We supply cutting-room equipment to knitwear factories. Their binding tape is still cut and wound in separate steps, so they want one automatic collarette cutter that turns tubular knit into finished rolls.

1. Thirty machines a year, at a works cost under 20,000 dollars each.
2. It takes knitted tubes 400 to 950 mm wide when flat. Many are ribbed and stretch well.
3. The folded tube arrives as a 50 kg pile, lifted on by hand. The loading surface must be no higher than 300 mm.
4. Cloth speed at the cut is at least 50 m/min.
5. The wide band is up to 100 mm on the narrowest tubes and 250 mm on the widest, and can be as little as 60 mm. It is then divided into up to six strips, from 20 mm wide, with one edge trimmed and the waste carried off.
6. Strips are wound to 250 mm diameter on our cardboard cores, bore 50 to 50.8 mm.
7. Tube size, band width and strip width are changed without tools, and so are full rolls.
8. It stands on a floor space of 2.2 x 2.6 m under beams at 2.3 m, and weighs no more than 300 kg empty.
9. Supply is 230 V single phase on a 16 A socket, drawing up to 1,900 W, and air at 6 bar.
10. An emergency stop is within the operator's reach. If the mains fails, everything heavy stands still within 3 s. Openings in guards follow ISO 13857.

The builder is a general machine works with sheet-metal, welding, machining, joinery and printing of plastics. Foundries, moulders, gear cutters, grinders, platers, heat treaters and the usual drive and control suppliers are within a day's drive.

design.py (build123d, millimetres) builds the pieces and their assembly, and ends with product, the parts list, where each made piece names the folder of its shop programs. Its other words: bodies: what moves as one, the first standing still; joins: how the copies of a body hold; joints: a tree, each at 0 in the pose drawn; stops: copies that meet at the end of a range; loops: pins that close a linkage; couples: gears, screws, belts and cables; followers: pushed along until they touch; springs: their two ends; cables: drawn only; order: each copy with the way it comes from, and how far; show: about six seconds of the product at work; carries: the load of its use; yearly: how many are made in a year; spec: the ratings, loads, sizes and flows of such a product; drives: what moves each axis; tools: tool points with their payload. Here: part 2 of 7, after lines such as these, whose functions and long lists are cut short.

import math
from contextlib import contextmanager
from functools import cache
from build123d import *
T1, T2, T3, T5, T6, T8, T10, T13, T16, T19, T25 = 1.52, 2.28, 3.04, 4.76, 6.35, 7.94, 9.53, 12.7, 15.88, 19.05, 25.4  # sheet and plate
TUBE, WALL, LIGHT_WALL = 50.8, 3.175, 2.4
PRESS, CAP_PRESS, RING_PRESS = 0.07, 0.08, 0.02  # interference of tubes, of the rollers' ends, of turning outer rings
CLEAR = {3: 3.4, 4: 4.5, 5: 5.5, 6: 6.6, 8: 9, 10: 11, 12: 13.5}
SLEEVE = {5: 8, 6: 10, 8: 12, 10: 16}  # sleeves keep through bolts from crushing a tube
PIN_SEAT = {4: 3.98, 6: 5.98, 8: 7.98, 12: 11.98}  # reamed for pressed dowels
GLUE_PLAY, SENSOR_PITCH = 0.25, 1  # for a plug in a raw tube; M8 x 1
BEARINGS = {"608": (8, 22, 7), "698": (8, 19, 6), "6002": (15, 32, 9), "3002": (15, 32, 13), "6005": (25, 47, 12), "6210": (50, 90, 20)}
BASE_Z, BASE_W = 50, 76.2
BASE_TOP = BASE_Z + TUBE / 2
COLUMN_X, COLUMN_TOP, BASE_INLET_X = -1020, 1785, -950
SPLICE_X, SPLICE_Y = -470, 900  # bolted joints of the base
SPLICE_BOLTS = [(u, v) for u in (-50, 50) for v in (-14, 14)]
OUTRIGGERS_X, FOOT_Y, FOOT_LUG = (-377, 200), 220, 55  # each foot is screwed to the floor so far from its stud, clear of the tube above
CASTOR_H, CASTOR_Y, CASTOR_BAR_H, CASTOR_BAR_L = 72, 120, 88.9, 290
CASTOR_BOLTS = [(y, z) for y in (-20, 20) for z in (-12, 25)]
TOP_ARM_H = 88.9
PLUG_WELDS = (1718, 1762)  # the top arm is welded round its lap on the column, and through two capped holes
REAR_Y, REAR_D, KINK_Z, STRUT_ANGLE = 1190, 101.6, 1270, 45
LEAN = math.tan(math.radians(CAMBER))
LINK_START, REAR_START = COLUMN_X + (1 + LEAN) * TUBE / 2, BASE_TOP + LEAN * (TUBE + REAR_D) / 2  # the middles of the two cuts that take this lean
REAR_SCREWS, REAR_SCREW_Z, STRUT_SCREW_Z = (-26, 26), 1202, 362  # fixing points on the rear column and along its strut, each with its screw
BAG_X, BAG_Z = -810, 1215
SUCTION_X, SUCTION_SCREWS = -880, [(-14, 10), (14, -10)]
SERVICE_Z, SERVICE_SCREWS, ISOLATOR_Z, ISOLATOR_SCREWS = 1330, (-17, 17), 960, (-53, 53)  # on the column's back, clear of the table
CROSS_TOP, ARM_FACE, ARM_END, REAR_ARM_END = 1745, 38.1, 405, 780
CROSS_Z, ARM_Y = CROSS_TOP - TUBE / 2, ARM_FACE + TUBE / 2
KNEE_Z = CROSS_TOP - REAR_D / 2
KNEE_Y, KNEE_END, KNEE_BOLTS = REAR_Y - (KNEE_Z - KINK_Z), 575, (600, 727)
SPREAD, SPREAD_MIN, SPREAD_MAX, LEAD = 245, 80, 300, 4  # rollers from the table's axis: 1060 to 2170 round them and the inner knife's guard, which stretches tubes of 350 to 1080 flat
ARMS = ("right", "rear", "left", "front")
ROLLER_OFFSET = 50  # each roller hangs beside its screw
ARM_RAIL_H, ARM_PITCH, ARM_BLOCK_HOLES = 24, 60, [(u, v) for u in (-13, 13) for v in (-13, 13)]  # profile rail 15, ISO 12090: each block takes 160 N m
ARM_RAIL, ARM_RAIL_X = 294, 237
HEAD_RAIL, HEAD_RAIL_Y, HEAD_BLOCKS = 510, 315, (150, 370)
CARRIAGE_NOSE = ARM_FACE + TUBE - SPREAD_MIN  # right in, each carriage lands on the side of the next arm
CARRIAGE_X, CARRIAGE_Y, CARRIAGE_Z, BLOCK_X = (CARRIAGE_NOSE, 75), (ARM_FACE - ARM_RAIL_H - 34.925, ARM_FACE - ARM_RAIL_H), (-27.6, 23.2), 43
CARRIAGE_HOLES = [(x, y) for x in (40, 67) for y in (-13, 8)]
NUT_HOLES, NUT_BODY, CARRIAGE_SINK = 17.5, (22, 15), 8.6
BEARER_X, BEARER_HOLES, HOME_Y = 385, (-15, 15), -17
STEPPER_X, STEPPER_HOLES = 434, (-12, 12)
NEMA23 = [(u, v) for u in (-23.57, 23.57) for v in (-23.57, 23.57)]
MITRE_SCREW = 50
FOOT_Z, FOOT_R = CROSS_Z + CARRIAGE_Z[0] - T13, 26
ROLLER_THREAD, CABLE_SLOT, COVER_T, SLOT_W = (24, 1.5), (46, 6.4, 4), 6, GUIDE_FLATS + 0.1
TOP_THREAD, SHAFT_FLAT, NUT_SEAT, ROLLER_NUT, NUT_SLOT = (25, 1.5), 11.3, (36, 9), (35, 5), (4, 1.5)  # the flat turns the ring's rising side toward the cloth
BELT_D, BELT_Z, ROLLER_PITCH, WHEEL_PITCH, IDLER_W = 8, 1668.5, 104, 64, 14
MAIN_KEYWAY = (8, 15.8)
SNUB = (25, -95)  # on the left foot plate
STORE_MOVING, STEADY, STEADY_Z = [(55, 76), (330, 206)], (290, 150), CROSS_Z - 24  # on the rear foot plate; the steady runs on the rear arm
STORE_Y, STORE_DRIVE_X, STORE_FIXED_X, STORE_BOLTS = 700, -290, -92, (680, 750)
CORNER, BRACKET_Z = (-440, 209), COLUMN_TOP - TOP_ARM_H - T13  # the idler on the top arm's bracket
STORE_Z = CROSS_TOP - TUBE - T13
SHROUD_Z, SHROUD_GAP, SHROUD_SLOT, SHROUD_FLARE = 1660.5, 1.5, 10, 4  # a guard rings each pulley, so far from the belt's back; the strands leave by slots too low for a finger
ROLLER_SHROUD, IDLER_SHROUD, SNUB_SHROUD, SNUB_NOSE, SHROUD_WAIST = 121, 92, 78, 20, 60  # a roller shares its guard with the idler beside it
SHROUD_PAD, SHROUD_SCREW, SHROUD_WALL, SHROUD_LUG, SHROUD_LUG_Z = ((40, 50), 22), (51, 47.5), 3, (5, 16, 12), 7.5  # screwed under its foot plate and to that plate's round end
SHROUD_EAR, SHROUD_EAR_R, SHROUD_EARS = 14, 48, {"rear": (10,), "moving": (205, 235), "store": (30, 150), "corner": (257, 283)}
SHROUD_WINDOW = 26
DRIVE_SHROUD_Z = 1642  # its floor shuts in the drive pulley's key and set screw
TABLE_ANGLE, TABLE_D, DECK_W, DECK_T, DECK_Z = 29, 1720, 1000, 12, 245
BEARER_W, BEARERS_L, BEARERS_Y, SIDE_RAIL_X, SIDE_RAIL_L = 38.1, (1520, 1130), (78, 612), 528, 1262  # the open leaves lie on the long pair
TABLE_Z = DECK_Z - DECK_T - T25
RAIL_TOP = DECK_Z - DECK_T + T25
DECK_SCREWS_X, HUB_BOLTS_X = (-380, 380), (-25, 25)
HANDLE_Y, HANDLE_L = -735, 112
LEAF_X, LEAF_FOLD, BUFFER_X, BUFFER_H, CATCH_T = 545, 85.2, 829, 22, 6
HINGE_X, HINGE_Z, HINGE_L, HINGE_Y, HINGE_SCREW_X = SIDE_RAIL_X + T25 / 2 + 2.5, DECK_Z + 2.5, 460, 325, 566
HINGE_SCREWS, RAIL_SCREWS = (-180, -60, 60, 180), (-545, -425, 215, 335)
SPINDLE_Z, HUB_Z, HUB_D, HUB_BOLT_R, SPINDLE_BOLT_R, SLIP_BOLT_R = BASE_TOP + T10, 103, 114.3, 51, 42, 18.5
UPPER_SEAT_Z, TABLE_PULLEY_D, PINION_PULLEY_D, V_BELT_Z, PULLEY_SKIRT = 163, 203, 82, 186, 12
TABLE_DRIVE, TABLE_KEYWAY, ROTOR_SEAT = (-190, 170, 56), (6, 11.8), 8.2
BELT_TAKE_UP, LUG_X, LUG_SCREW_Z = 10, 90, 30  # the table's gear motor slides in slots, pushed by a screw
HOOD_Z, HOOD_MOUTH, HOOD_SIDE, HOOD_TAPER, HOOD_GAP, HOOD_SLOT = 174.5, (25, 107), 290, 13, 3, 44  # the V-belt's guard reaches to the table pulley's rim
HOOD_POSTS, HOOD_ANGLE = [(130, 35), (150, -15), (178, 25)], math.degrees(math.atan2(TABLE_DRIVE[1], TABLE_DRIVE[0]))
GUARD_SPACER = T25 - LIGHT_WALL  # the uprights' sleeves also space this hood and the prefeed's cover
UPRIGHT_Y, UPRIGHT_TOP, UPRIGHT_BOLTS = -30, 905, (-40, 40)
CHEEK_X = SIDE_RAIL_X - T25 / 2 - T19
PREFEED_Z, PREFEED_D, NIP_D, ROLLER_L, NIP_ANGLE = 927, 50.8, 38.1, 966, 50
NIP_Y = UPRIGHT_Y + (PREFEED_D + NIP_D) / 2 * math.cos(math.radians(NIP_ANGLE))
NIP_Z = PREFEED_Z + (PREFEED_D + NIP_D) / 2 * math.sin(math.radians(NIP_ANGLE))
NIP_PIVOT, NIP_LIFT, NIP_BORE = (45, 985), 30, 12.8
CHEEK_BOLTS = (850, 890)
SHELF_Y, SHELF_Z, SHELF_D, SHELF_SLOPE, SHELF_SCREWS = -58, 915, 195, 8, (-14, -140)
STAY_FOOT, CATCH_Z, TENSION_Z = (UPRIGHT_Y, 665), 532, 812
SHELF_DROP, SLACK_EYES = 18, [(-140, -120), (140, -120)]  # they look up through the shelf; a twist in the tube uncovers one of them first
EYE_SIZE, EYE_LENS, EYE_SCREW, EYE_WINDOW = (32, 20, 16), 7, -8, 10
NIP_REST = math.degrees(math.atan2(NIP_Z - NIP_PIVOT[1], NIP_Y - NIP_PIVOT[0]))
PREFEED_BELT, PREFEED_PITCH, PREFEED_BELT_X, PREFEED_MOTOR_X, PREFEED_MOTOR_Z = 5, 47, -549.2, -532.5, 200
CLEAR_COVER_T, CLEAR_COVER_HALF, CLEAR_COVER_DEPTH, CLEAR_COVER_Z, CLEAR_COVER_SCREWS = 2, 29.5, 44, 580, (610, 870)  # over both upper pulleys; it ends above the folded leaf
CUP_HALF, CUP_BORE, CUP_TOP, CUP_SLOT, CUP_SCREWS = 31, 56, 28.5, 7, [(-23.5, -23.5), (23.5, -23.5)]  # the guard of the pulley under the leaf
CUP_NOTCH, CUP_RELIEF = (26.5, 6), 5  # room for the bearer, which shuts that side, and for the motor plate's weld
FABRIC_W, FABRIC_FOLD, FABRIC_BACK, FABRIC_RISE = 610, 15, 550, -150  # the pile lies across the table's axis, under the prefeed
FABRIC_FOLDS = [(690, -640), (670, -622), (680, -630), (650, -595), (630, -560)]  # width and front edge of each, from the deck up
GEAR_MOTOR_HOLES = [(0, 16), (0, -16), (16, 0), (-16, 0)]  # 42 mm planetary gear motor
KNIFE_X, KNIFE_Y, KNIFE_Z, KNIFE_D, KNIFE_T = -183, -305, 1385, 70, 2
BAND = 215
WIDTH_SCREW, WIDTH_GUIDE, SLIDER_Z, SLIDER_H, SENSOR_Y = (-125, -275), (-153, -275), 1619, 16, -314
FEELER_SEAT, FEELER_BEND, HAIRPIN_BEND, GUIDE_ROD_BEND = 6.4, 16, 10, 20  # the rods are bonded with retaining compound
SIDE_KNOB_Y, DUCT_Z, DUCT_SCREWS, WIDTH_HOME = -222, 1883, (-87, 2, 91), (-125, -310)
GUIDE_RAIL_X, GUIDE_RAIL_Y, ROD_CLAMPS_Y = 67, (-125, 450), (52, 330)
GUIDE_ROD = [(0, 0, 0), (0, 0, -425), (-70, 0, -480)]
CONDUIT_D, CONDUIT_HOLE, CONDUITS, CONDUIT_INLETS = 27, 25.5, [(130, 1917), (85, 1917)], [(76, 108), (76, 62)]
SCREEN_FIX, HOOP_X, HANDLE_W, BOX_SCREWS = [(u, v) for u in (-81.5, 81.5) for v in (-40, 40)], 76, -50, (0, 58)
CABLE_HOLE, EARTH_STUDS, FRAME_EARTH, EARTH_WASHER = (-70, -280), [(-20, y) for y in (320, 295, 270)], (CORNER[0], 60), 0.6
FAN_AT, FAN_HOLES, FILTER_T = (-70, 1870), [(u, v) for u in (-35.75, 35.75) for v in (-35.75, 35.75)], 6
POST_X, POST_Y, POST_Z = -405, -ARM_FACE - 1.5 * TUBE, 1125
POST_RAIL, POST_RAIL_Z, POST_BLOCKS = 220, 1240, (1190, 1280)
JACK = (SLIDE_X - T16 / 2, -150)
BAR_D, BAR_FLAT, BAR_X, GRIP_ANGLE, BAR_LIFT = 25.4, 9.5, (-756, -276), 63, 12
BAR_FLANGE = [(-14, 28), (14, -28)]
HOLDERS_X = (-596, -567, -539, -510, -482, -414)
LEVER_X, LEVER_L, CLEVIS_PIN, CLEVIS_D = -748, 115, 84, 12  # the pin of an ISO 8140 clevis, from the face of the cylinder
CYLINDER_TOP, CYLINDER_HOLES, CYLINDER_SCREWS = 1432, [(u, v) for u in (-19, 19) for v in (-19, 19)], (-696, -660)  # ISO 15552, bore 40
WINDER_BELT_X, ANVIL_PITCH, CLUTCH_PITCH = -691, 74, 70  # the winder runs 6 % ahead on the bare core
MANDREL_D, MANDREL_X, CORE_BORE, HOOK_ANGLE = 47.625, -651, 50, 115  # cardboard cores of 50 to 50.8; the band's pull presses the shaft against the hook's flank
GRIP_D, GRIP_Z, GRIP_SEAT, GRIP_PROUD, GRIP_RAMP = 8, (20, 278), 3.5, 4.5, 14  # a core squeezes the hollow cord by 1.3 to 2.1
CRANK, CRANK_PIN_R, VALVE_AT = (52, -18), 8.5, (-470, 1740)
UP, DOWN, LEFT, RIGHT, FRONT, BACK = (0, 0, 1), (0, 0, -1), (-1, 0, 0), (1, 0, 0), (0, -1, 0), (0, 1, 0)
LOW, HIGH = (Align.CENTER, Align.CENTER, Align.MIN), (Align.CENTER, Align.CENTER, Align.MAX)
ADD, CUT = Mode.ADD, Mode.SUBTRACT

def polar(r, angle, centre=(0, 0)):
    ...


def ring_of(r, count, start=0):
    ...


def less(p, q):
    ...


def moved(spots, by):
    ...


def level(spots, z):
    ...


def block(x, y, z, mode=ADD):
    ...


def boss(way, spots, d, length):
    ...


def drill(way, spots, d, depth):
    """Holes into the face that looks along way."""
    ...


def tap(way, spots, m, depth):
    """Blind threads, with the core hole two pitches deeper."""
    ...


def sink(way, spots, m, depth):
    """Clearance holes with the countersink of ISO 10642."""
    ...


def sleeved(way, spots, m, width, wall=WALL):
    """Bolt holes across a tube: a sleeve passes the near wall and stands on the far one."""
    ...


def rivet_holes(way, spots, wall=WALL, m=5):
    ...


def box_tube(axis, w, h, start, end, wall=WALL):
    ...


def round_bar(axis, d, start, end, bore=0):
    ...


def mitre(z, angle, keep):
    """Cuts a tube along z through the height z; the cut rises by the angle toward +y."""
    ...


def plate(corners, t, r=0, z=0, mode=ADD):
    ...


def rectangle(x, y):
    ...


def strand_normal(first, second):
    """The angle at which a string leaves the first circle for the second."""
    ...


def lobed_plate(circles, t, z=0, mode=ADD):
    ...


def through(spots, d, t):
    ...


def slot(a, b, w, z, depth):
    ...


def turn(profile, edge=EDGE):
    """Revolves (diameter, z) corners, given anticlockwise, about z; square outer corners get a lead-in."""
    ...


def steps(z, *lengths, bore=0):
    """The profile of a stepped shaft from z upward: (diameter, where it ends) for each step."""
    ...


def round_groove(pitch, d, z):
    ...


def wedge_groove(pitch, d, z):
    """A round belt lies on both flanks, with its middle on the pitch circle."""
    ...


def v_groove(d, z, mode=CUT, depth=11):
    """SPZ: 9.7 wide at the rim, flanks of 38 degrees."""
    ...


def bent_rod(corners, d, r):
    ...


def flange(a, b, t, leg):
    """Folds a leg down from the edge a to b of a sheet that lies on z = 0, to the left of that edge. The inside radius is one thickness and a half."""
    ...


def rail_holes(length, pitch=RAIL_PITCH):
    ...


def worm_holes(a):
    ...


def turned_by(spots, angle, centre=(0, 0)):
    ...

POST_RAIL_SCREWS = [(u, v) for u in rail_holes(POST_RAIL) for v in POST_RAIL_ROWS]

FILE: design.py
def make_handle():
    half = HANDLE_L / 2
    with BuildPart() as handle:
        with BuildSketch(Plane.XZ):
            Polygon((-half - 10, 0), (10 - half, 0), (12 - half, 30), (half - 12, 30), (half - 10, 0), (half + 10, 0), (half + 2, 41), (-half - 2, 41), align=None)
        extrude(amount=10, both=True)
        fillet([e for e in handle.edges().filter_by(Axis.Y) if e.center().Z > 20], 8)
        drill(DOWN, [(-half, 0, 0), (half, 0, 0)], 6, 14)
    return handle.part


def make_buffer():
    with BuildPart() as buffer:
        turn([(0, 0), (36, 0), (36, 4), (24, 6), (19, BUFFER_H), (0, BUFFER_H)])
        drill(DOWN, [(0, 0, 0)], 5, 12)
    return buffer.part


def make_catch():
    with BuildPart() as catch:
        turn(steps(-12, (5, 0), (20, CATCH_T)))
    return catch.part


def make_star_knob(d, m, length):
    with BuildPart() as knob:
        turn(steps(-length, (m, 0), (0.42 * d, 0.3 * d), (d, 0.58 * d)), 0.1 * m)
        drill(UP, level(ring_of(0.58 * d, 6), 0.58 * d), 0.32 * d, 0.28 * d)
    return knob.part


def make_clamp_lever(m, length):
    with BuildPart() as lever:
        turn(steps(-length, (m, 0), (14, 26)))
        with Locations(Pos(0, 0, 19) * Rot(0, 72, 0)):
            Cone(5, 4, 62, align=LOW)
    return lever.part


def make_grip(d, length, m, stud):
    with BuildPart() as grip:
        turn(steps(-stud, (m, 0), (d, length)), 0.1 * m)
        fillet(grip.edges().group_by(Axis.Z)[-1], 0.05 * d)
    return grip.part


def make_photo_eye():
    """Its lens looks down from the face z = 0; one screw holds it, from either side."""
    w, d, h = EYE_SIZE
    with BuildPart() as sensor:
        plate(rectangle((-w / 2, w / 2), (-d / 2, d / 2)), h, 2)
        boss(DOWN, [(EYE_LENS, 0, 0)], EYE_WINDOW - 0.4, 1.5)
        through([(EYE_SCREW, 0)], 4, h)
    return sensor.part


def make_edge_sensor():
    drop = SLIDER_Z - KNIFE_Z - BAND
    with BuildPart() as sensor:
        block((-7, 7), (-5, 5), (-drop, 0))
        plate(rectangle((-10, 66), (-5, 5)), 38, 2, z=-drop - 36)
        drill(UP, [(0, 0, 0)], 4, 16)
    return sensor.part


def make_proximity_switch():
    with BuildPart() as switch:
        turn(steps(-12, (8, 14), (6, 22)))
    return switch.part


def control_feet(size):
    return [(0, -size[1] / 2 - 7), (0, size[1] / 2 + 7)]


def make_control(size):
    w, d, h = size
    with BuildPart() as unit:
        plate(rectangle((-w / 2, w / 2), (-d / 2 - 13, d / 2 + 13)), 2, 2)
        plate(rectangle((-w / 2, w / 2), (-d / 2, d / 2)), h, 2)
        for y in (-d / 2, d / 2 - 14):
            block((-w / 2, w / 2), (y, y + 14), (h - 16, h), CUT)  # the step of the terminals
            drill(UP, [(x, y + 7, h - 16) for x in range(-int(w / 2) + 6, int(w / 2) - 4, 10)], 4, 5)
        block((4 - w / 2, w / 2 - 4), (-d / 5, d / 5), (h - 1, h), CUT)
        drill(UP, level(control_feet(size), 2), CLEAR[4], 2)
    return unit.part


def make_fan():
    with BuildPart() as fan:
        plate(rectangle((-40, 40), (-40, 40)), 25, 4)
        drill(UP, [(0, 0, 25)], 76, 25)
        boss(UP, [(0, 0, 2)], 32, 21)
        with Locations((0, 0, 12)), PolarLocations(27, 7):
            Box(24, 1.5, 20, rotation=(35, 0, 0))
        drill(UP, level(FAN_HOLES, 25), CLEAR[4], 25)
    return fan.part


def make_fan_filter():
    with BuildPart() as grille:
        plate(rectangle((-43, 43), (-43, 43)), FILTER_T, 5)
        for v in range(-27, 28, 9):
            slot((-27, v), (27, v), 6, FILTER_T, 2)  # the mat shows through these
        through(FAN_HOLES, CLEAR[4], FILTER_T)
    return grille.part


def make_button(bezel, head, high):
    """A panel button for a hole of 22.5; the panel's face is z = 0."""
    with BuildPart() as button:
        turn(steps(-44, (20, -12), (22, 0), (bezel, 3), (head, high)), 0.4)
    return button.part


def make_button_cap(d, high):
    with BuildPart() as cap:
        turn([(0, 0), (d, 0), (d, 0.6 * high), (0.7 * d, high), (0, high)], 0)
    return cap.part


def make_double_button():
    with BuildPart() as button:
        turn(steps(-44, (20, -12), (22, 0)), 0.4)
        lobed_plate([((-12, 0), 15), ((12, 0), 15)], 12)
        block((-4, 4), (-15, 15), (10, 12), CUT)
    return button.part


def make_selector():
    with BuildPart() as switch:
        turn(steps(-36, (20, -16), (22, 0), (29, 10)), 0.4)
        plate(rectangle((-3, 3), (-13, 13)), 13, 2, z=10)
    return switch.part


def make_ring_nut(d):
    with BuildPart() as nut:
        with BuildSketch():
            RegularPolygon(d / 2 + 3, 8, major_radius=False)
            Circle(d / 2, mode=CUT)
        extrude(amount=4)
    return nut.part


def make_touch_panel():
    with BuildPart() as panel:
        plate(rectangle((-85, 85), (-65, 65)), 7, 3)
        block((-77.5, 77.5), (-58, 58), (-38, 0))
        block((-76, 76), (-42, 46), (6, 7), CUT)
        drill(DOWN, level(SCREEN_FIX, 0), 3, 6)
    return panel.part


def make_display():
    with BuildPart() as glass:
        block((-76, 76), (-42, 46), (6, 6.8))
    return glass.part


def make_gland():
    with BuildPart() as gland:
        turn(steps(-9, (20, 0), (27, 6), (23, 22), bore=12))
    return gland.part


def make_conduit_fitting():
    with BuildPart() as fitting:
        turn([(19, -15), (25, -15), (25, 0), (34, 0), (34, 24), (CONDUIT_D + 0.2, 24), (CONDUIT_D + 0.2, 4), (19, 4)])
    return fitting.part


def make_earth_terminal():
    with BuildPart() as terminal:
        lobed_plate([((0, 0), 5), ((-14, 0), 2.5)], 0.8)
        through([(0, 0)], 5.3, 0.8)
        boss(LEFT, [(-8, 0, 2.9)], 5, 9)
    return terminal.part


def make_cable_duct():
    with BuildPart() as duct:
        box_tube("Y", 25, 25, DUCT_SCREWS[0] - 25, DUCT_SCREWS[-1] + 25, 3)
        drill(RIGHT, [(12.5, y, 0) for y in DUCT_SCREWS], 2.7, 3)
    return duct.part


def make_collar():
    with BuildPart() as collar:
        turn(steps(0, (40, 12), bore=BAR_D + 0.04))
        drill(RIGHT, [(20, 0, 6)], 6, 20)
    return collar.part


def make_core_grip():
    """A hollow D, its ends skived to ramps."""
    r, (start, end) = GRIP_D / 2, GRIP_Z
    with BuildPart() as cord:
        with BuildSketch(Plane.XY.offset(start)):
            with Locations((GRIP_PROUD - r, 0)):
                Circle(r)
                Rectangle(GRIP_SEAT + GRIP_PROUD - r, GRIP_D, align=(Align.MAX, Align.CENTER))
                Circle(r - 1.3, mode=CUT)
        extrude(amount=end - start)
        with BuildSketch(Plane.XZ):
            Polygon((-GRIP_SEAT, start), (0, start), (GRIP_PROUD + 0.5, start + GRIP_RAMP), (GRIP_PROUD + 0.5, end - GRIP_RAMP), (0, end), (-GRIP_SEAT, end), align=None)
        extrude(amount=GRIP_D, both=True, mode=Mode.INTERSECT)
    return cord.part


def make_fabric_roll():
    with BuildPart() as roll:
        turn(steps(0.3, (116, HOLDERS_X[1] - HOLDERS_X[0] - 0.3), bore=CORE_BORE), 1)
    return roll.part


def make_fabric_pile():
    """The tube lies folded on the deck, and rises from there to the back of the prefeed roller."""
    top, web = len(FABRIC_FOLDS) * (FABRIC_FOLD - 1), UPRIGHT_Y + PREFEED_D / 2 + 0.5
    with BuildPart() as pile:
        for k, (width, edge) in enumerate(FABRIC_FOLDS):
            with BuildSketch(Plane.YZ) as fold:
                with Locations(((edge + FABRIC_BACK) / 2, k * (FABRIC_FOLD - 1) + FABRIC_FOLD / 2)):
                    SlotOverall(FABRIC_BACK - edge, FABRIC_FOLD)
            extrude(fold.sketch, width / 2, both=True)
        with BuildSketch(Plane.YZ) as rise:
            with BuildLine():
                FilletPolyline((FABRIC_RISE - 220, top - 4), (FABRIC_RISE, top + 30), (web + 1.5, 560), (web + 1.5, PREFEED_Z - DECK_Z), radius=120)
                offset(amount=1.5, kind=Kind.ARC)
            make_face()
        extrude(rise.sketch, FABRIC_W / 2, both=True)
    return pile.part


def make_fabric_slack():
    """What the prefeed has gathered on the shelf."""
    with BuildPart() as slack:
        for k, (front_edge, back_edge) in enumerate(((-180, -15), (-160, -20), (-135, -25))):
            with BuildSketch(Plane.YZ.offset(15)) as fold:
                with Locations(((front_edge + back_edge) / 2, k * (FABRIC_FOLD - 1) + FABRIC_FOLD / 2)):
                    SlotOverall(back_edge - front_edge, FABRIC_FOLD)
            extrude(fold.sketch, FABRIC_W / 2 - 12 * k, both=True)
    return slack.part


def make_bar_bearing():
    with BuildPart() as housing:
        lobed_plate([(BAR_FLANGE[0], 10), ((0, 0), 23), (BAR_FLANGE[1], 10), ((0, 0), 23)], 8)
        boss(UP, [(0, 0, 8)], 42, 10)
        drill(UP, [(0, 0, 18)], BAR_D + 0.08, 18)
        drill(UP, level(BAR_FLANGE, 8), CLEAR[6], 8)
    return housing.part


def make_air_cylinder():
    with BuildPart() as barrel:
        for z, length, half in ((-26, 26, 27), (-104, 78, 25), (-130, 26, 27)):
            plate(rectangle((-half, half), (-half, half)), length, 5, z=z)
        boss(UP, [(0, 0, 0)], 35, 10)
        boss(LEFT, [(-27, 0, -13), (-27, 0, -117)], 14, 20)  # push-in fittings
        drill(UP, level(CYLINDER_HOLES, 0), 6, 16)
        drill(UP, [(0, 0, 10)], 16.1, 100)
    return barrel.part


def make_piston_rod():
    with BuildPart() as rod:
        turn(steps(-80, (16, 30), (19, CLEVIS_PIN - 48)), 0)
        block((-12, 12), (-12, 12), (CLEVIS_PIN - 48, CLEVIS_PIN + 14))  # clevis M12 x 1.25, ISO 8140
        block((-6, 6), (-12, 12), (CLEVIS_PIN - 24, CLEVIS_PIN + 14), CUT)
        drill(RIGHT, [(12, 0, CLEVIS_PIN)], CLEVIS_D, 24)
    return rod.part


def make_slip_clutch():
    with BuildPart() as clutch:
        turn(steps(-51, (45, -22), (85, -18), (60, -15), (85, -11), (60, -8), (85, 10), bore=14))  # with cooling fins
        round_groove(CLUTCH_PITCH, BELT_D, 0)
        block((4.2, 8), (-2.5, 2.5), (-30, -5))  # key 5 x 5
        drill(BACK, [(0, 22.5, -40)], 6, 20)
    return clutch.part


def make_valve():
    with BuildPart() as valve:
        block((-17, 17), (-45, 45), (0, 26))
        block((-12, 12), (-72, 72), (2, 24))  # a coil at each end
        boss(UP, [(0, -10, 26), (0, 10, 26)], 12, 14)  # push-in fittings with throttles
        boss(LEFT, [(-17, 20, 13)], 14, 14)
        drill(UP, [(0, -30, 26), (0, 30, 26)], CLEAR[3], 26)
    return valve.part


def make_suction_valve():
    with BuildPart() as valve:
        plate(rectangle((-19, 19), (-15, 15)), 34, 2)
        plate(rectangle((-9, 9), (-11, 11)), 30, 2, z=34)  # coil
        boss(FRONT, [(0, -15, 20)], 8.05, 16)  # the throttle's spindle
        through(SUCTION_SCREWS, CLEAR[4], 34)
    return valve.part


def make_push_on_knob(d, length, bore, deep, flutes=0):
    with BuildPart() as knob:
        turn([(bore, 0), (d, 0), (d, length), (0, length), (0, deep), (bore, deep)], 0.05 * d)
        if flutes:
            through(ring_of(0.55 * d, flutes), 0.2 * d, length)
    return knob.part


def make_service_unit():
    """Air passes along -x: shut-off, filter-regulator, dump valve."""
    with BuildPart() as unit:
        plate(rectangle((-60, 60), (-20, 20)), 40, 3)
        boss(FRONT, [(0, -20, 20)], 36, 85)  # bowl
        boss(BACK, [(0, 20, 20), (41, 20, 20)], 30, 40)  # the knobs of regulator and shut-off
        block((-53, -29), (20, 52), (8, 32))  # coil
        boss(UP, [(0, 0, 40)], 24, 12)  # gauge
        for out, way in ((RIGHT, FRONT), (LEFT, BACK)):  # push-in elbows
            boss(out, [(60 * out[0], 0, 20)], 16, 17)
            boss(way, [(68 * out[0], 0, 20)], 14, 20)
        drill(UP, [(u, 0, 40) for u in SERVICE_SCREWS], CLEAR[4], 40)
    return unit.part


def make_isolator():
    with BuildPart() as box:
        plate(rectangle((-12, 12), (-60, 60)), 4, 3)
        plate(rectangle((-35, 35), (-45, 45)), 66, 6)
        boss(UP, [(0, 0, 66)], 48, 8)
        plate(rectangle((-5, 5), (-22, 22)), 18, 3, z=74)  # handle
        for way in (FRONT, BACK):
            boss(way, [(20, 45 * way[1], 33)], 22, 15)  # glands
        through([(0, v) for v in ISOLATOR_SCREWS], CLEAR[4], 4)
    return box.part


def make_venturi():
    with BuildPart() as venturi:
        turn(steps(-34, (38, 0), (56, 40), (NIP_D, 60), bore=32))
        boss(LEFT, [(-27, 0, 20)], 16, 13)  # air inlet
    return venturi.part

def make_waste_bag():
    rows = [(-570, 330, 110), (-500, 320, 150), (-300, 280, 150), (-90, 225, 120), (-25, 190, 90), (0, 150, 70)]  # height, width, depth
    with BuildPart() as bag:
        for inset, mode in ((0, ADD), (1, CUT)):
            for z, w, d in rows:
                with BuildSketch(Plane.XY.offset(min(max(z, inset - 570), -inset))):
                    RectangleRounded(w - 2 * inset, d - 2 * inset, 0.42 * d - inset)
            loft(ruled=True, mode=mode)
        boss(UP, [(0, 0, 0)], 41, 16)
        drill(UP, [(0, 0, 16)], 38, 18)
    return bag.part


# ================================================================ frame
def make_base_beam():
    with BuildPart() as beam:
        box_tube("X", BASE_W, TUBE, SPLICE_X + T10, OUTRIGGERS_X[1] + TUBE / 2)
        drill(UP, [(0, 0, TUBE / 2)], 20, WALL)  # the slip ring's cable
    return beam.part


def make_link_beam():
    with BuildPart() as beam:
        box_tube("X", BASE_W, TUBE, COLUMN_X + TUBE / 2 - 1, SPLICE_X - T10)
        split(bisect_by=Plane((LINK_START, 0, 0), z_dir=(1, 0, LEAN)), keep=Keep.TOP)
        drill(UP, [(BASE_INLET_X, 0, TUBE / 2)], 20, WALL)
    return beam.part


def make_rear_beam():
    with BuildPart() as beam:
        box_tube("Y", TUBE, BASE_W, BASE_W / 2, SPLICE_Y - T10)
    return beam.part


def make_rear_link():
    with BuildPart() as beam:
        box_tube("Y", TUBE, BASE_W, SPLICE_Y + T10, REAR_Y + REAR_D / 2 + 10)
        drill(UP, [(0, REAR_Y, TUBE / 2)], 10, TUBE)
    return beam.part


def make_splice_plate():
    with BuildPart() as splice:
        plate(rectangle((-63, 63), (-29, 29)), T10, 5)
        through(SPLICE_BOLTS, CLEAR[8], T10)
        through([(0, 0)], 26, T10)
    return splice.part


def make_outrigger():
    with BuildPart() as outrigger:
        box_tube("Y", TUBE, TUBE, BASE_W / 2, FOOT_Y + 25)
        drill(UP, [(0, FOOT_Y, TUBE / 2)], 10, TUBE)
    return outrigger.part


def make_column():
    with BuildPart() as column:
        box_tube("Z", TUBE, BASE_W, BASE_Z - TUBE / 2 - 6, COLUMN_TOP)
        drill(BACK, [(u, BASE_W / 2, SERVICE_Z) for u in SERVICE_SCREWS] + [(0, BASE_W / 2, ISOLATOR_Z + v) for v in ISOLATOR_SCREWS], 4, WALL)
        sleeved(RIGHT, [(TUBE / 2, y, CASTOR_H + CASTOR_BAR_H / 2 + z) for y, z in CASTOR_BOLTS], 8, TUBE)
    return column.part


def make_castor_bar():
    with BuildPart() as bar:
        box_tube("Y", CASTOR_BAR_H, TUBE, -CASTOR_BAR_L / 2, CASTOR_BAR_L / 2)
        drill(DOWN, [(0, y, -CASTOR_BAR_H / 2) for y in (-CASTOR_Y, CASTOR_Y)], CLEAR[10], WALL)
        sleeved(LEFT, [(-TUBE / 2, y, z) for y, z in CASTOR_BOLTS], 8, TUBE)
    return bar.part


def make_bag_arm():
    with BuildPart() as arm:
        plate(rectangle((COLUMN_X + TUBE / 2 - BAG_X, 35), (-32, 32)), T6, 2)
        through([(0, 0)], 38.5, T6)
        through(moved(SUCTION_SCREWS, (SUCTION_X - BAG_X, 0)), 4, T6)
    return arm.part


def make_rear_column():
    with BuildPart() as column:
        box_tube("Z", TUBE, REAR_D, BASE_TOP - 1, KINK_Z + 30)
        split(bisect_by=Plane((0, 0, REAR_START), z_dir=(LEAN, -LEAN, 1)), keep=Keep.TOP)
        mitre(KINK_Z, STRUT_ANGLE / 2, Keep.BOTTOM)
        rivet_holes(RIGHT, [(TUBE / 2, y, REAR_SCREW_Z) for y in REAR_SCREWS], m=8)
    return column.part


STRUT_L = (KNEE_Z - KINK_Z) / math.cos(math.radians(STRUT_ANGLE))


def make_rear_strut():
    with BuildPart() as strut:
        box_tube("Z", TUBE, REAR_D, -30, STRUT_L + 30)
        mitre(0, -STRUT_ANGLE / 2, Keep.TOP)
        mitre(STRUT_L, STRUT_ANGLE / 2, Keep.BOTTOM)
        rivet_holes(RIGHT, [(TUBE / 2, y, STRUT_SCREW_Z) for y in REAR_SCREWS], m=8)
    return strut.part


def make_knee():
    with BuildPart() as knee:
        box_tube("Z", TUBE, REAR_D, -30, KNEE_Y - KNEE_END)
        mitre(0, -STRUT_ANGLE / 2, Keep.TOP)
        sleeved(RIGHT, [(TUBE / 2, CROSS_Z - KNEE_Z, KNEE_Y - y) for y in KNEE_BOLTS], 10, TUBE)
    return knee.part


def make_top_arm():
    middle = COLUMN_TOP - TOP_ARM_H / 2
    with BuildPart() as arm:
        box_tube("X", TUBE, TOP_ARM_H, COLUMN_X - TUBE / 2, -ARM_END - T6)
        drill(FRONT, [(COLUMN_X, -TUBE / 2, z - middle) for z in PLUG_WELDS], 20, WALL)
        drill(FRONT, [(COLUMN_X, -TUBE / 2, z - middle) for z in PLUG_WELDS], 13, TUBE)
        drill(FRONT, [(VALVE_AT[0], -TUBE / 2, VALVE_AT[1] + v - middle) for v in (-30, 30)], 3, WALL)
    return arm.part


def make_idler_bracket():
    with BuildPart() as bracket:
        block((-BEARER_W / 2, BEARER_W / 2), (-ARM_Y - 20 - CORNER[1], 16), (0, T13))
        through([(0, 0)], 8, T13)
        through([less(FRAME_EARTH, CORNER)], 5, T13)
        through(EAR_SCREWS["corner"], 4, T13)
    return bracket.part


def make_arm_cap():
    with BuildPart() as cap:
        plate(rectangle((-TUBE / 2, TUBE / 2), (CROSS_TOP - TUBE, COLUMN_TOP)), T6, 3)
        through([(0, CROSS_Z)], 20, T6)
    return cap.part


def cross_arm_features(end):
    box_tube("X", TUBE, TUBE, -ARM_FACE, end)
    drill(FRONT, [(0, -TUBE / 2, 0)], 20, TUBE)  # the next arm's screw passes here
    drill(FRONT, [(ARM_RAIL_X + x, -TUBE / 2, 0) for x in rail_holes(ARM_RAIL, ARM_PITCH)], 4, WALL)
    rivet_holes(FRONT, [(BEARER_X + T13 / 2, -TUBE / 2, z) for z in BEARER_HOLES])
    rivet_holes(UP, [(0, MITRE_SCREW - ARM_Y, TUBE / 2)])


def make_cross_arm():
    with BuildPart() as arm:
        cross_arm_features(ARM_END)
    return arm.part


def make_rear_arm():
    with BuildPart() as arm:
        cross_arm_features(REAR_ARM_END)
        drill(UP, [(HEAD_RAIL_Y + x, 0, TUBE / 2) for x in rail_holes(HEAD_RAIL)], 3, WALL)
        sleeved(UP, [(x, 0, TUBE / 2) for x in STORE_BOLTS], 8, TUBE)
        sleeved(BACK, [(x, TUBE / 2, 0) for x in KNEE_BOLTS], 10, TUBE)
        sleeved(BACK, [(STEPPER_X + T10 / 2, TUBE / 2, z) for z in STEPPER_HOLES], 5, TUBE)
    return arm.part


def make_post():
    with BuildPart() as post:
        box_tube("Z", TUBE, TUBE, POST_Z, CROSS_TOP)
        drill(LEFT, [(-TUBE / 2, v, POST_RAIL_Z + u) for u, v in POST_RAIL_SCREWS], 4, WALL)
    return post.part


def make_post_foot():
    jack = less(JACK, (POST_X, POST_Y))
    with BuildPart() as foot:
        plate(rectangle((jack[0] - 16, TUBE / 2), (jack[1] - 16, TUBE / 2)), T13, 4)
        through([jack], 10, T13)
    return foot.part


# ================================================================ turntable
def make_spindle_plate():
    with BuildPart() as seat:
        plate(rectangle((-55, 55), (-55, 55)), T10, 8)
        through(ring_of(SPINDLE_BOLT_R, 4, 45), 8, T10)
        through([(0, 0)], 22, T10)
    return seat.part


def make_drive_plate():
    with BuildPart() as seat:
        plate(rectangle((-66, LUG_X + T10 + 6), (BASE_W / 2 - TABLE_DRIVE[1], 56)), T10, 2)
        for x, y in turned_by(worm_holes(40), 90):
            slot((x - BELT_TAKE_UP, y), (x + BELT_TAKE_UP, y), 9.6, T10, T10)
    return seat.part


def make_tension_lug():
    with BuildPart() as lug:
        plate(rectangle((-20, 20), (0, LUG_SCREW_Z + 14)), T10, 2)
        through([(0, LUG_SCREW_Z)], 8, T10)
    return lug.part


def make_spindle():
    top = UPPER_SEAT_Z + 19.7 - SPINDLE_Z
    with BuildPart() as spindle:
        turn(steps(0, (100, 8), (60, HUB_Z - SPINDLE_Z), (50, top), bore=25))  # seats for 6210
        through(ring_of(SPINDLE_BOLT_R, 4, 45), CLEAR[8], 8)
        tap(UP, level(ring_of(SLIP_BOLT_R, 3), top), 4, 10)
    return spindle.part


def make_spindle_cap():
    with BuildPart() as cap:
        round_bar("Z", 60, 0, T5, 22.5)
        through(ring_of(SLIP_BOLT_R, 3), CLEAR[4], T5)
    return cap.part


def make_hub():
    seat, top = UPPER_SEAT_Z - HUB_Z, TABLE_Z - T19 - HUB_Z
    bore = BEARINGS["6210"][1] - RING_PRESS
    with BuildPart() as hub:
        turn([(bore, 0), (HUB_D - 1.3, 0), (HUB_D - 1.3, top), (bore, top), (bore, seat), (82, seat), (82, 20), (bore, 20)])
        tap(UP, level(ring_of(HUB_BOLT_R, 6), top), 6, 14)
    return hub.part


def make_table_pulley():
    with BuildPart() as pulley:
        turn([(66, 0), (HUB_D - 1.2, 0), (HUB_D - 1.2, -PULLEY_SKIRT), (TABLE_PULLEY_D, -PULLEY_SKIRT), (TABLE_PULLEY_D, T19), (ROTOR_SEAT, T19), (ROTOR_SEAT, 12), (66, 12)])
        v_groove(TABLE_PULLEY_D, V_BELT_Z - TABLE_Z + T19)
        through(ring_of(HUB_BOLT_R, 6), CLEAR[6], T19)
        drill(UP, level(ring_of(HUB_BOLT_R, 6), T19), 11, 6.5)
        tap(UP, [(x, y, T19) for x in HUB_BOLTS_X for y in (-BEARERS_Y[0], BEARERS_Y[0])], 6, T19)
    return pulley.part


def make_motor_pulley():
    with BuildPart() as pulley:
        turn(steps(-22, (40, -8), (PINION_PULLEY_D, 8), bore=18))
        v_groove(PINION_PULLEY_D, 0)
        block((0, TABLE_KEYWAY[1]), (-TABLE_KEYWAY[0] / 2, TABLE_KEYWAY[0] / 2), (-22, 8), CUT)
        drill(BACK, [(0, 20, -15)], 6, 20)
    return pulley.part


def make_guard_post():
    high = HOOD_Z - TABLE_DRIVE[2]
    with BuildPart() as post:
        round_bar("Z", T13, 0, high)
        tap(UP, [(0, 0, high)], 5, 13)
    return post.part


def hood_edge(along, way):
    x, y = polar(along, -HOOD_TAPER, HOOD_MOUTH)
    return (x, way * y)


def hood_features():
    """The table's axis is z, and the motor lies toward +x."""
    plate([hood_edge(0, -1), hood_edge(HOOD_SIDE, -1), hood_edge(HOOD_SIDE, 1), hood_edge(0, 1)], T1)
    through([(0, 0)], TABLE_PULLEY_D + 2 * HOOD_GAP, T1)
    through(HOOD_POSTS, CLEAR[6], T1)  # play for the welded posts


def make_table_belt_hood():
    leg, (nose, half) = GUARD_SPACER - T1 / 2, hood_edge(HOOD_SIDE, 1)
    with BuildPart() as hood:
        hood_features()
        flange(hood_edge(HOOD_SIDE - 1, 1), hood_edge(0, 1), T1, leg)
        flange(hood_edge(0, -1), hood_edge(HOOD_SIDE - 1, -1), T1, leg)
        flange((nose, 1 - half), (nose, half - 1), T1, leg)
    return hood.part


def make_table_belt_floor():
    ends = turned_by(moved([(-BELT_TAKE_UP, 0), (BELT_TAKE_UP, 0)], TABLE_DRIVE), -HOOD_ANGLE)
    with BuildPart() as floor:
        hood_features()
        slot(*ends, HOOD_SLOT, T1, T1)  # the motor pulley's hub moves here as the belt is taken up
    return floor.part


def bearer_features(length):
    box_tube("X", BEARER_W, T25, -length / 2, length / 2, LIGHT_WALL)
    rivet_holes(UP, [(x, 0, T25 / 2) for x in DECK_SCREWS_X], LIGHT_WALL)


def make_end_bearer():
    with BuildPart() as bearer:
        bearer_features(BEARERS_L[1])
    return bearer.part


def make_hub_bearer():
    with BuildPart() as bearer:
        bearer_features(BEARERS_L[0])
        drill(UP, [(x, 0, T25 / 2) for x in HUB_BOLTS_X], 19, LIGHT_WALL)
        drill(DOWN, [(x, 0, -T25 / 2) for x in HUB_BOLTS_X], CLEAR[6], LIGHT_WALL)
        drill(UP, [(way * SIDE_RAIL_X, BEARERS_Y[0] + UPRIGHT_Y + UPRIGHT_BOLTS[0], T25 / 2) for way in (-1, 1)], SLEEVE[6] + 0.5, T25)
    return bearer.part


def make_side_rail():
    with BuildPart() as rail:
        box_tube("Y", T25, T25, -SIDE_RAIL_L / 2, SIDE_RAIL_L / 2, LIGHT_WALL)
        sleeved(DOWN, [(0, UPRIGHT_Y + y, -T25 / 2) for y in UPRIGHT_BOLTS], 6, T25, LIGHT_WALL)
        drill(UP, [(0, y, T25 / 2) for y in RAIL_SCREWS], 5, LIGHT_WALL)
    return rail.part


DECK_SCREWS = [(x, way * y) for x in DECK_SCREWS_X for y in BEARERS_Y for way in (-1, 1)]


def make_deck():  # longer than the router's table, so it is cut by laser
    with BuildPart() as deck:
        with BuildSketch():
            Circle(TABLE_D / 2)
            Polygon((DECK_W / 2, -600), (DECK_W / 2, 600), (DECK_W / 2 - 60, 810), (60 - DECK_W / 2, 810), (-DECK_W / 2, 600), (-DECK_W / 2, -600), (60 - DECK_W / 2, -810), (DECK_W / 2 - 60, -810), align=None, mode=Mode.INTERSECT)
        extrude(amount=DECK_T)
        sink(UP, level(DECK_SCREWS, DECK_T), 5, DECK_T)
        through([(x, HANDLE_Y) for x in (-HANDLE_L / 2, HANDLE_L / 2)], CLEAR[6], DECK_T)
    return deck.part


def leaf_features():
    with BuildSketch() as outline:
        Circle(TABLE_D / 2)
        with Locations((LEAF_X, 0)):
            Rectangle(TABLE_D, TABLE_D, align=(Align.MIN, Align.CENTER), mode=Mode.INTERSECT)
    extrude(outline.sketch, DECK_T)


def make_right_leaf():
    with BuildPart() as leaf:
        leaf_features()
        through([(BUFFER_X, UPRIGHT_Y)], CLEAR[5], DECK_T)
        drill(UP, [(HINGE_SCREW_X, way * HINGE_Y + y, DECK_T) for way in (-1, 1) for y in HINGE_SCREWS], 2.5, 9)
    return leaf.part


def make_left_leaf():
    with BuildPart() as leaf:
        leaf_features()
        for y in (-UPRIGHT_Y - PREFEED_PITCH / 2, PREFEED_PITCH / 2 - UPRIGHT_Y):
            slot((LEAF_X - 10, y), (LEAF_X + 95, y), 12, DECK_T, DECK_T)  # the prefeed's belt passes here
        through([(BUFFER_X, -UPRIGHT_Y)], CLEAR[5], DECK_T)
        drill(UP, [(HINGE_SCREW_X, way * HINGE_Y + y, DECK_T) for way in (-1, 1) for y in HINGE_SCREWS], 2.5, 9)
    return leaf.part


# ================================================================ prefeed
def shelf_point(y):
    return turned_by([(y, -SHELF_DROP)], SHELF_SLOPE, (SHELF_Y, SHELF_Z))[0]


STAY_L = math.dist(STAY_FOOT, shelf_point(SHELF_SCREWS[1]))
NIP_STOP = polar(14.05, NIP_REST - NIP_LIFT - 90, polar(30, NIP_REST - NIP_LIFT, NIP_PIVOT))
NIP_ARM_X = CHEEK_X - 0.3 - T10


def make_upright():
    with BuildPart() as upright:
        box_tube("Z", T25, TUBE, RAIL_TOP + T5, UPRIGHT_TOP, LIGHT_WALL)
        sleeved(RIGHT, [(T25 / 2, 0, z) for z in CHEEK_BOLTS], 6, T25, LIGHT_WALL)
        sleeved(LEFT, [(-T25 / 2, 0, TENSION_Z)], 8, T25, LIGHT_WALL)
        rivet_holes(RIGHT, [(T25 / 2, 0, z) for z in (CATCH_Z, *CLEAR_COVER_SCREWS)], LIGHT_WALL)
        rivet_holes(LEFT, [(-T25 / 2, 0, STAY_FOOT[1])], LIGHT_WALL)
    return upright.part


def make_upright_foot():
    with BuildPart() as foot:
        plate(rectangle((-T25 / 2, T25 / 2), (-52, 52)), T5, 3)
        through([(0, y) for y in UPRIGHT_BOLTS], CLEAR[6], T5)
    return foot.part


def make_prefeed_motor_plate():
    top, foot = DECK_Z - DECK_T - PREFEED_MOTOR_Z, CUP_HALF - 1
    with BuildPart() as bracket:
        plate([(-foot, -foot), (foot, -foot), (25, top), (-25, top)], T5, 1)
        through(CUP_SCREWS, 4, T5)
        through([(0, 0)], 25.2, T5)
        through(turned_by(GEAR_MOTOR_HOLES, 45), CLEAR[4], T5)
        sink(UP, level(turned_by(GEAR_MOTOR_HOLES, 45), T5), 4, T5)
    return bracket.part


def make_prefeed_motor_guard():
    belt = PREFEED_MOTOR_X - PREFEED_BELT_X
    with BuildPart() as guard:
        plate(rectangle((-CUP_HALF, CUP_HALF), (-CUP_HALF, CUP_HALF)), CUP_TOP - T5, 2, z=T5)
        drill(DOWN, [(0, 0, T5)], CUP_BORE, CUP_TOP - SHROUD_WALL - T5)
        for x in (-PREFEED_PITCH / 2, PREFEED_PITCH / 2):
            block((x - CUP_SLOT / 2, x + CUP_SLOT / 2), (0, CUP_HALF), (T5, belt + CUP_SLOT / 2), CUT)
        block((CUP_NOTCH[0], CUP_HALF), (CUP_NOTCH[1], CUP_HALF), (T5, CUP_TOP), CUT)
        block((-CUP_HALF, CUP_HALF), (CUP_HALF - CUP_RELIEF, CUP_HALF), (T5, T5 + CUP_RELIEF), CUT)
        through(CUP_SCREWS, CLEAR[4], CUP_TOP)
    return guard.part


def make_prefeed_cover():
    t, low = CLEAR_COVER_T, CLEAR_COVER_Z - PREFEED_Z
    half, leg = CLEAR_COVER_HALF - 1.5 * t, CLEAR_COVER_DEPTH - 1.5 * t
    with BuildPart() as cover:
        plate(rectangle((-half, half), (low, half)), t)
        flange((half, low), (half, half - 1), t, leg)
        flange((-half, half - 1), (-half, low), t, leg)
        flange((half - 1, half), (1 - half, half), t, leg)
        through([(0, z - PREFEED_Z) for z in CLEAR_COVER_SCREWS], CLEAR[5], t)
    return cover.part


def make_cheek():
    centre = (UPRIGHT_Y, PREFEED_Z)
    pivot, stop, shelf = (less(p, centre) for p in (NIP_PIVOT, NIP_STOP, shelf_point(SHELF_SCREWS[0])))
    with BuildPart() as cheek:
        lobed_plate([((0, CHEEK_BOLTS[0] - PREFEED_Z), 16), (pivot, 14), (stop, 9), (shelf, 11)], T19)
        through([(0, 0)], 14, T19)
        through([(0, z - PREFEED_Z) for z in CHEEK_BOLTS], 6, T19)
        through([pivot], CLEAR[6], T19)
        through([stop], PIN_SEAT[6], T19)
        through([shelf], 5, T19)
    return cheek.part


def make_prefeed_roller():
    with BuildPart() as roller:
        round_bar("Z", PREFEED_D, -ROLLER_L / 2, ROLLER_L / 2, PREFEED_D - 2 * WALL)
    return roller.part


def make_roller_stub():
    end = 7 - PREFEED_BELT_X - ROLLER_L / 2
    with BuildPart() as stub:
        turn(steps(-20, (PREFEED_D - 2 * WALL - GLUE_PLAY, 0), (PREFEED_D - 1, 2), (20, CHEEK_X - 1.2 - ROLLER_L / 2), (11.96, end - 14), (7.98, end)))
        block((3, 5), (-5, 5), (end - 13, end), CUT)
    return stub.part


def make_prefeed_pulley():
    with BuildPart() as pulley:
        turn(steps(-7, (53, 7), bore=8))
        wedge_groove(PREFEED_PITCH, PREFEED_BELT, 0)
        drill(RIGHT, [(27, 0, 0)], 4, 27)
    return pulley.part


def make_nip_roller():
    with BuildPart() as roller:
        round_bar("Z", NIP_D, -ROLLER_L / 2, ROLLER_L / 2, NIP_D - 2 * WALL)
    return roller.part


def make_nip_bush():
    with BuildPart() as bush:
        turn(steps(-18, (NIP_D - 2 * WALL - GLUE_PLAY, 0), (NIP_D - 1, 3), bore=NIP_BORE))
    return bush.part


def tie_features(d, length, m):
    round_bar("Z", d, -length / 2, length / 2)
    tap(UP, [(0, 0, length / 2)], m, 2.5 * m)
    tap(DOWN, [(0, 0, -length / 2)], m, 2.5 * m)


def make_nip_axle():
    with BuildPart() as axle:
        tie_features(T13, 2 * NIP_ARM_X, 6)
    return axle.part


def make_nip_pivot():
    with BuildPart() as pivot:
        tie_features(T13, 2 * CHEEK_X, 6)
    return pivot.part


def make_nip_arm():
    axle = (math.dist(NIP_PIVOT, (NIP_Y, NIP_Z)), 0)
    with BuildPart() as arm:
        lobed_plate([((0, 0), 11), (axle, 11)], T10)
        through([(0, 0)], NIP_BORE, T10)
        sink(UP, [(*axle, T10)], 6, T10)
    return arm.part


def make_shelf():
    half = CHEEK_X - 2.5 * T1
    with BuildPart() as shelf:
        plate(rectangle((-half, half), (-SHELF_D, 0)), T1)
        flange((half, 4 - SHELF_D), (half, 0), T1, 26)
        flange((-half, 0), (-half, 4 - SHELF_D), T1, 26)
        flange((4 - half, -SHELF_D), (half - 4, -SHELF_D), T1, 12)
        drill(RIGHT, [(CHEEK_X, y, -SHELF_DROP) for y in SHELF_SCREWS], CLEAR[5], 2 * CHEEK_X)
        through(moved(SLACK_EYES, (EYE_SCREW, 0)), CLEAR[4], T1)
        through(moved(SLACK_EYES, (EYE_LENS, 0)), EYE_WINDOW, T1)
    return shelf.part


def make_shelf_stay():
    with BuildPart() as stay:
        block((-T19 / 2, T19 / 2), (-T13 / 2, T13 / 2), (-9, STAY_L + 8))
        drill(RIGHT, [(T19 / 2, 0, 0)], CLEAR[5], T19)
        drill(RIGHT, [(T19 / 2, 0, STAY_L)], 5, T19)
    return stay.part


# ================================================================ spread and belt store
def make_carriage():
    with BuildPart() as carriage:
        block(CARRIAGE_X, CARRIAGE_Y, CARRIAGE_Z)
        drill(RIGHT, [(CARRIAGE_X[1], 0, 0)], 17, CARRIAGE_X[1] - CARRIAGE_NOSE)
        drill(RIGHT, [(CARRIAGE_X[1], 0, 0)], NUT_BODY[0] + 1, NUT_BODY[1] + 0.5)  # the nut finds its place before it is screwed tight
        tap(RIGHT, [(CARRIAGE_X[1], 0, z) for z in (-NUT_HOLES, NUT_HOLES)], 4, 9)
        drill(FRONT, [(BLOCK_X + u, CARRIAGE_Y[0], v) for u, v in ARM_BLOCK_HOLES], CLEAR[4], 35)
        drill(FRONT, [(BLOCK_X + u, CARRIAGE_Y[0], v) for u, v in ARM_BLOCK_HOLES], 7.5, CARRIAGE_SINK)
        tap(UP, level(CARRIAGE_HOLES, CARRIAGE_Z[1]), 5, 9)
        tap(DOWN, level(CARRIAGE_HOLES, CARRIAGE_Z[0]), 5, 10)
    return carriage.part


def make_screw_bearer():
    with BuildPart() as bearer:
        block((-25, ARM_FACE), (-22.225, 22.225), (0, T13))
        through([(0, 0)], 12, T13)
        through([(HOME_Y, 0)], 8, T13)  # M8 x 1
        drill(LEFT, [(-25, v, T13 / 2) for v in BEARER_HOLES], CLEAR[5], 25 + ARM_FACE)
    return bearer.part


def make_stepper_plate():
    with BuildPart() as mount:
        plate(rectangle((-29, ARM_FACE), (-27.4, 27.4)), T10, 2)
        through([(0, 0)], 38.3, T10)
        through(NEMA23, 4, T10)
        tap(RIGHT, [(ARM_FACE, v, T10 / 2) for v in STEPPER_HOLES], 5, 11)
    return mount.part


def foot_plate_features(lobes, idlers, guard_screw=SHROUD_SCREW):
    lobed_plate(lobes, T13)
    with BuildSketch() as hole:
        Circle(TOP_THREAD[0] / 2 + 0.05)
        with Locations((0, -SHAFT_FLAT - 5.05)):
            Rectangle(TOP_THREAD[0], 10, mode=CUT)
    extrude(hole.sketch, T13, mode=CUT)
    drill(UP, [(0, 0, T13)], *NUT_SEAT)
    slot((0, 0), (CABLE_SLOT[0], 0), CABLE_SLOT[1], T13, CABLE_SLOT[2])  # the actuator's cable
    sink(DOWN, level(moved(CARRIAGE_HOLES, (0, ROLLER_OFFSET)), 0), 5, T13)
    through([guard_screw], 4, T13)
    drill(LEFT, [(-FOOT_R, 0, SHROUD_LUG_Z)], 4, FOOT_R - NUT_SEAT[0] / 2 + 1)
    if idlers:
        through(idlers, 8, T13)


FOOT_LOBES = [((0, 0), FOOT_R), ((67, 37), 9), ((67, 58), 9), ((36, 58), 9)]
LEFT_LOBES = [FOOT_LOBES[0], (SNUB, 12), *FOOT_LOBES[1:]]
REAR_LOBES = [*FOOT_LOBES[:2], ((96, 58), -14), (STEADY, 15), (STORE_MOVING[1], 15), (STORE_MOVING[0], 15)]
EAR_SCREWS = {name: [polar(SHROUD_EAR_R, angle) for angle in angles] for name, angles in SHROUD_EARS.items()}
REAR_SHROUD_SCREW = moved(EAR_SCREWS["rear"], STORE_MOVING[0])[0]


def make_foot_plate():
    with BuildPart() as foot:
        foot_plate_features(FOOT_LOBES, [])
    return foot.part


def make_left_foot_plate():
    with BuildPart() as foot:
        foot_plate_features(LEFT_LOBES, [SNUB])
    return foot.part

def make_rear_foot_plate():
    with BuildPart() as foot:
        foot_plate_features(REAR_LOBES, [*STORE_MOVING, STEADY], REAR_SHROUD_SCREW)
        through(moved(EAR_SCREWS["moving"], STORE_MOVING[1]), 4, T13)
    return foot.part


def make_store_plate():
    with BuildPart() as store:
        plate([(-64, -64), (92, -64), (92, -32), (250, -32), (250, 64), (-64, 64)], T13, 8)
        through([(0, 0)], 36, T13)
        through(turned_by(worm_holes(50), 90) + [(STORE_FIXED_X - STORE_DRIVE_X, 0)] + [(-ARM_Y - STORE_DRIVE_X, y - STORE_Y) for y in STORE_BOLTS], 8, T13)
        through(EAR_SCREWS["store"] + moved(EAR_SCREWS["store"], (STORE_FIXED_X - STORE_DRIVE_X, 0)), 4, T13)
    return store.part


def idler_features(pitch, belt):
    seat, rim = BEARINGS["608"][1] - RING_PRESS / 2, pitch + 5
    turn([(seat, -IDLER_W / 2), (rim, -IDLER_W / 2), (rim, IDLER_W / 2), (18, IDLER_W / 2), (18, 3.5), (seat, 3.5)])
    round_groove(pitch, belt, 0)


def make_idler():
    with BuildPart() as idler:
        idler_features(WHEEL_PITCH, BELT_D)
    return idler.part


def make_belt_guide():
    with BuildPart() as idler:
        idler_features(PREFEED_PITCH, PREFEED_BELT)
    return idler.part


def make_drive_pulley():
    with BuildPart() as pulley:
        turn(steps(-21, (48, -9), (WHEEL_PITCH + 5, 9), bore=25))
        wedge_groove(WHEEL_PITCH, BELT_D, 0)
        block((0, MAIN_KEYWAY[1]), (-MAIN_KEYWAY[0] / 2, MAIN_KEYWAY[0] / 2), (-21, 9), CUT)
        drill(BACK, [(0, 24, -15)], 6, 24)
    return pulley.part


WHEEL_R = WHEEL_PITCH / 2


def main_wheels(spread):
    """The main belt's pulleys in their order, seen from the table's axis."""
    on_foot = lambda k, spot=(0, 0): turned_by(moved([spot], (spread, -ROLLER_OFFSET)), 90 * k)[0]
    return {"right": (on_foot(0), ROLLER_PITCH / 2), "rear": (on_foot(1), ROLLER_PITCH / 2),
            "rear snub": (on_foot(1, STORE_MOVING[0]), -WHEEL_R), "store": ((STORE_FIXED_X, STORE_Y), WHEEL_R), "moving": (on_foot(1, STORE_MOVING[1]), -WHEEL_R),
            "drive": ((STORE_DRIVE_X, STORE_Y), WHEEL_R), "corner": (CORNER, WHEEL_R),
            "left snub": (on_foot(2, SNUB), -WHEEL_R), "left": (on_foot(2), ROLLER_PITCH / 2), "front": (on_foot(3), ROLLER_PITCH / 2)}


MAIN_WHEELS = list(main_wheels(SPREAD).values())


def pulley_room(name, top, at=(0, 0), arm=0):
    """Hollows a guard for a pulley and its two strands; each slot flares as far as its strand swings with the spread."""
    k = list(main_wheels(SPREAD)).index(name)
    r, ends = MAIN_WHEELS[k][1], [list(main_wheels(spread).values()) for spread in (SPREAD_MIN, SPREAD_MAX)]
    drill(UP, [(*at, top)], 2 * abs(r) + BELT_D + 2 * SHROUD_GAP, top - SHROUD_Z)
    for run, way in ((k - 1, -90), (k, 90)):
        first, last = (strand_normal(wheels[run], wheels[run + 1]) - 90 * arm for wheels in ends)
        middle, swing, half = (first + last) / 2, math.radians(abs(last - first) / 2), SHROUD_SLOT / 2
        start, reach = polar(r / math.cos(swing), middle, at), min(ROLLER_SHROUD / 2, math.dist(MAIN_WHEELS[run][0], MAIN_WHEELS[run + 1][0]) / 3)
        lobed_plate([(start, half), (polar(reach, middle + way, start), half + reach * math.sin(swing + min(swing, math.radians(SHROUD_FLARE))))], SHROUD_SLOT, BELT_Z - half, CUT)


def roller_guard_features(name, lobes, snub=None, screw=SHROUD_SCREW):
    """Its lid lies round the foot plate."""
    arm, high, (thick, wide, tall) = ARMS.index(name), FOOT_Z + SHROUD_WALL - SHROUD_Z, SHROUD_LUG
    lobed_plate([((0, 0), ROLLER_SHROUD / 2), SHROUD_PAD], high, SHROUD_Z)
    if snub:
        lobed_plate([(snub, SNUB_SHROUD / 2), (polar(SNUB_NOSE, 0, snub), SNUB_SHROUD / 2)], high, SHROUD_Z)
        boss(UP, [Vector(snub).normalized() * ROLLER_SHROUD / 2 + Vector(0, 0, SHROUD_Z)], SHROUD_WAIST, high)
        pulley_room(name + " snub", FOOT_Z, snub, arm)
    pulley_room(name, FOOT_Z, arm=arm)
    lobed_plate([(at, r + 0.4) for at, r in lobes], SHROUD_WALL, FOOT_Z, CUT)
    block((-FOOT_R - thick, thick - FOOT_R), (-wide / 2, wide / 2), (FOOT_Z, FOOT_Z + tall))
    drill(UP, [(0, 0, FOOT_Z + tall)], 2 * FOOT_R, tall)
    drill(LEFT, [(-FOOT_R - thick, 0, FOOT_Z + SHROUD_LUG_Z)], CLEAR[4], 2 * thick)
    drill(DOWN, [(*screw, SHROUD_Z)], CLEAR[4], high)


def make_roller_guard():
    flat = GUIDE_RAIL_X - T19 / 2 - 0.5
    with BuildPart() as guard:
        roller_guard_features("right", FOOT_LOBES)
        block((flat, ROLLER_SHROUD), (-ROLLER_SHROUD, ROLLER_SHROUD), (SHROUD_Z, FOOT_Z + SHROUD_WALL), CUT)
        block((flat - SHROUD_WALL, flat), (-SHROUD_WINDOW / 2, SHROUD_WINDOW / 2), (SHROUD_Z, FOOT_Z), CUT)  # shut by the guide rail, or at the front roller by the outer shield
    return guard.part


def make_rear_roller_guard():
    with BuildPart() as guard:
        roller_guard_features("rear", REAR_LOBES, STORE_MOVING[0], REAR_SHROUD_SCREW)
    return guard.part


def make_left_roller_guard():
    with BuildPart() as guard:
        roller_guard_features("left", LEFT_LOBES, SNUB)
    return guard.part


def idler_guard_features(name, top, screws, arm=0):
    round_bar("Z", IDLER_SHROUD, SHROUD_Z, top)
    boss(UP, level(screws, SHROUD_Z), SHROUD_EAR, top - SHROUD_Z)
    pulley_room(name, top, arm=arm)
    drill(DOWN, level(screws, SHROUD_Z), CLEAR[4], top - SHROUD_Z)


def make_moving_idler_guard():
    with BuildPart() as guard:
        idler_guard_features("moving", FOOT_Z, EAR_SCREWS["moving"], ARMS.index("rear"))
    return guard.part


def make_corner_idler_guard():
    with BuildPart() as guard:
        idler_guard_features("corner", BRACKET_Z, EAR_SCREWS["corner"])
    return guard.part


def make_store_guard():
    """Fits the drive pulley and the fixed idler beside it."""
    bore = WHEEL_PITCH + BELT_D + 2 * SHROUD_GAP
    with BuildPart() as guard:
        idler_guard_features("drive", STORE_Z, EAR_SCREWS["store"])
        pulley_room("store", STORE_Z)
        round_bar("Z", bore + 2 * SHROUD_WALL, DRIVE_SHROUD_Z, SHROUD_Z)
        drill(UP, [(0, 0, SHROUD_Z)], bore, SHROUD_Z - DRIVE_SHROUD_Z - SHROUD_WALL)
    return guard.part


def make_guide_rail():
    with BuildPart() as rail:
        block((-T19 / 2, T19 / 2), GUIDE_RAIL_Y, (-T19, 0))
        sink(DOWN, [(0, y, -T19) for x, y in CARRIAGE_HOLES if x == GUIDE_RAIL_X], 5, T19)
    return rail.part


def clamp_features(hole):
    plate(rectangle((-15, 22), (-44, 15)), T19, 3)
    plate(rectangle((-9.7, 9.7), (-9.7, 9.7)), T19, mode=CUT)
    drill(RIGHT, [(22, 0, T19 / 2)], 6, 13)
    drill(FRONT, [(0, -44, T19 / 2)], hole, 35)


def make_rod_clamp():
    with BuildPart() as clamp:
        clamp_features(8.1)  # the rod is bonded in
    return clamp.part


def make_stop_clamp():
    with BuildPart() as clamp:
        clamp_features(8)  # M8
    return clamp.part


def make_guide_rod():
    with BuildPart() as rod:
        bent_rod(GUIDE_ROD, T8, GUIDE_ROD_BEND)
    return rod.part
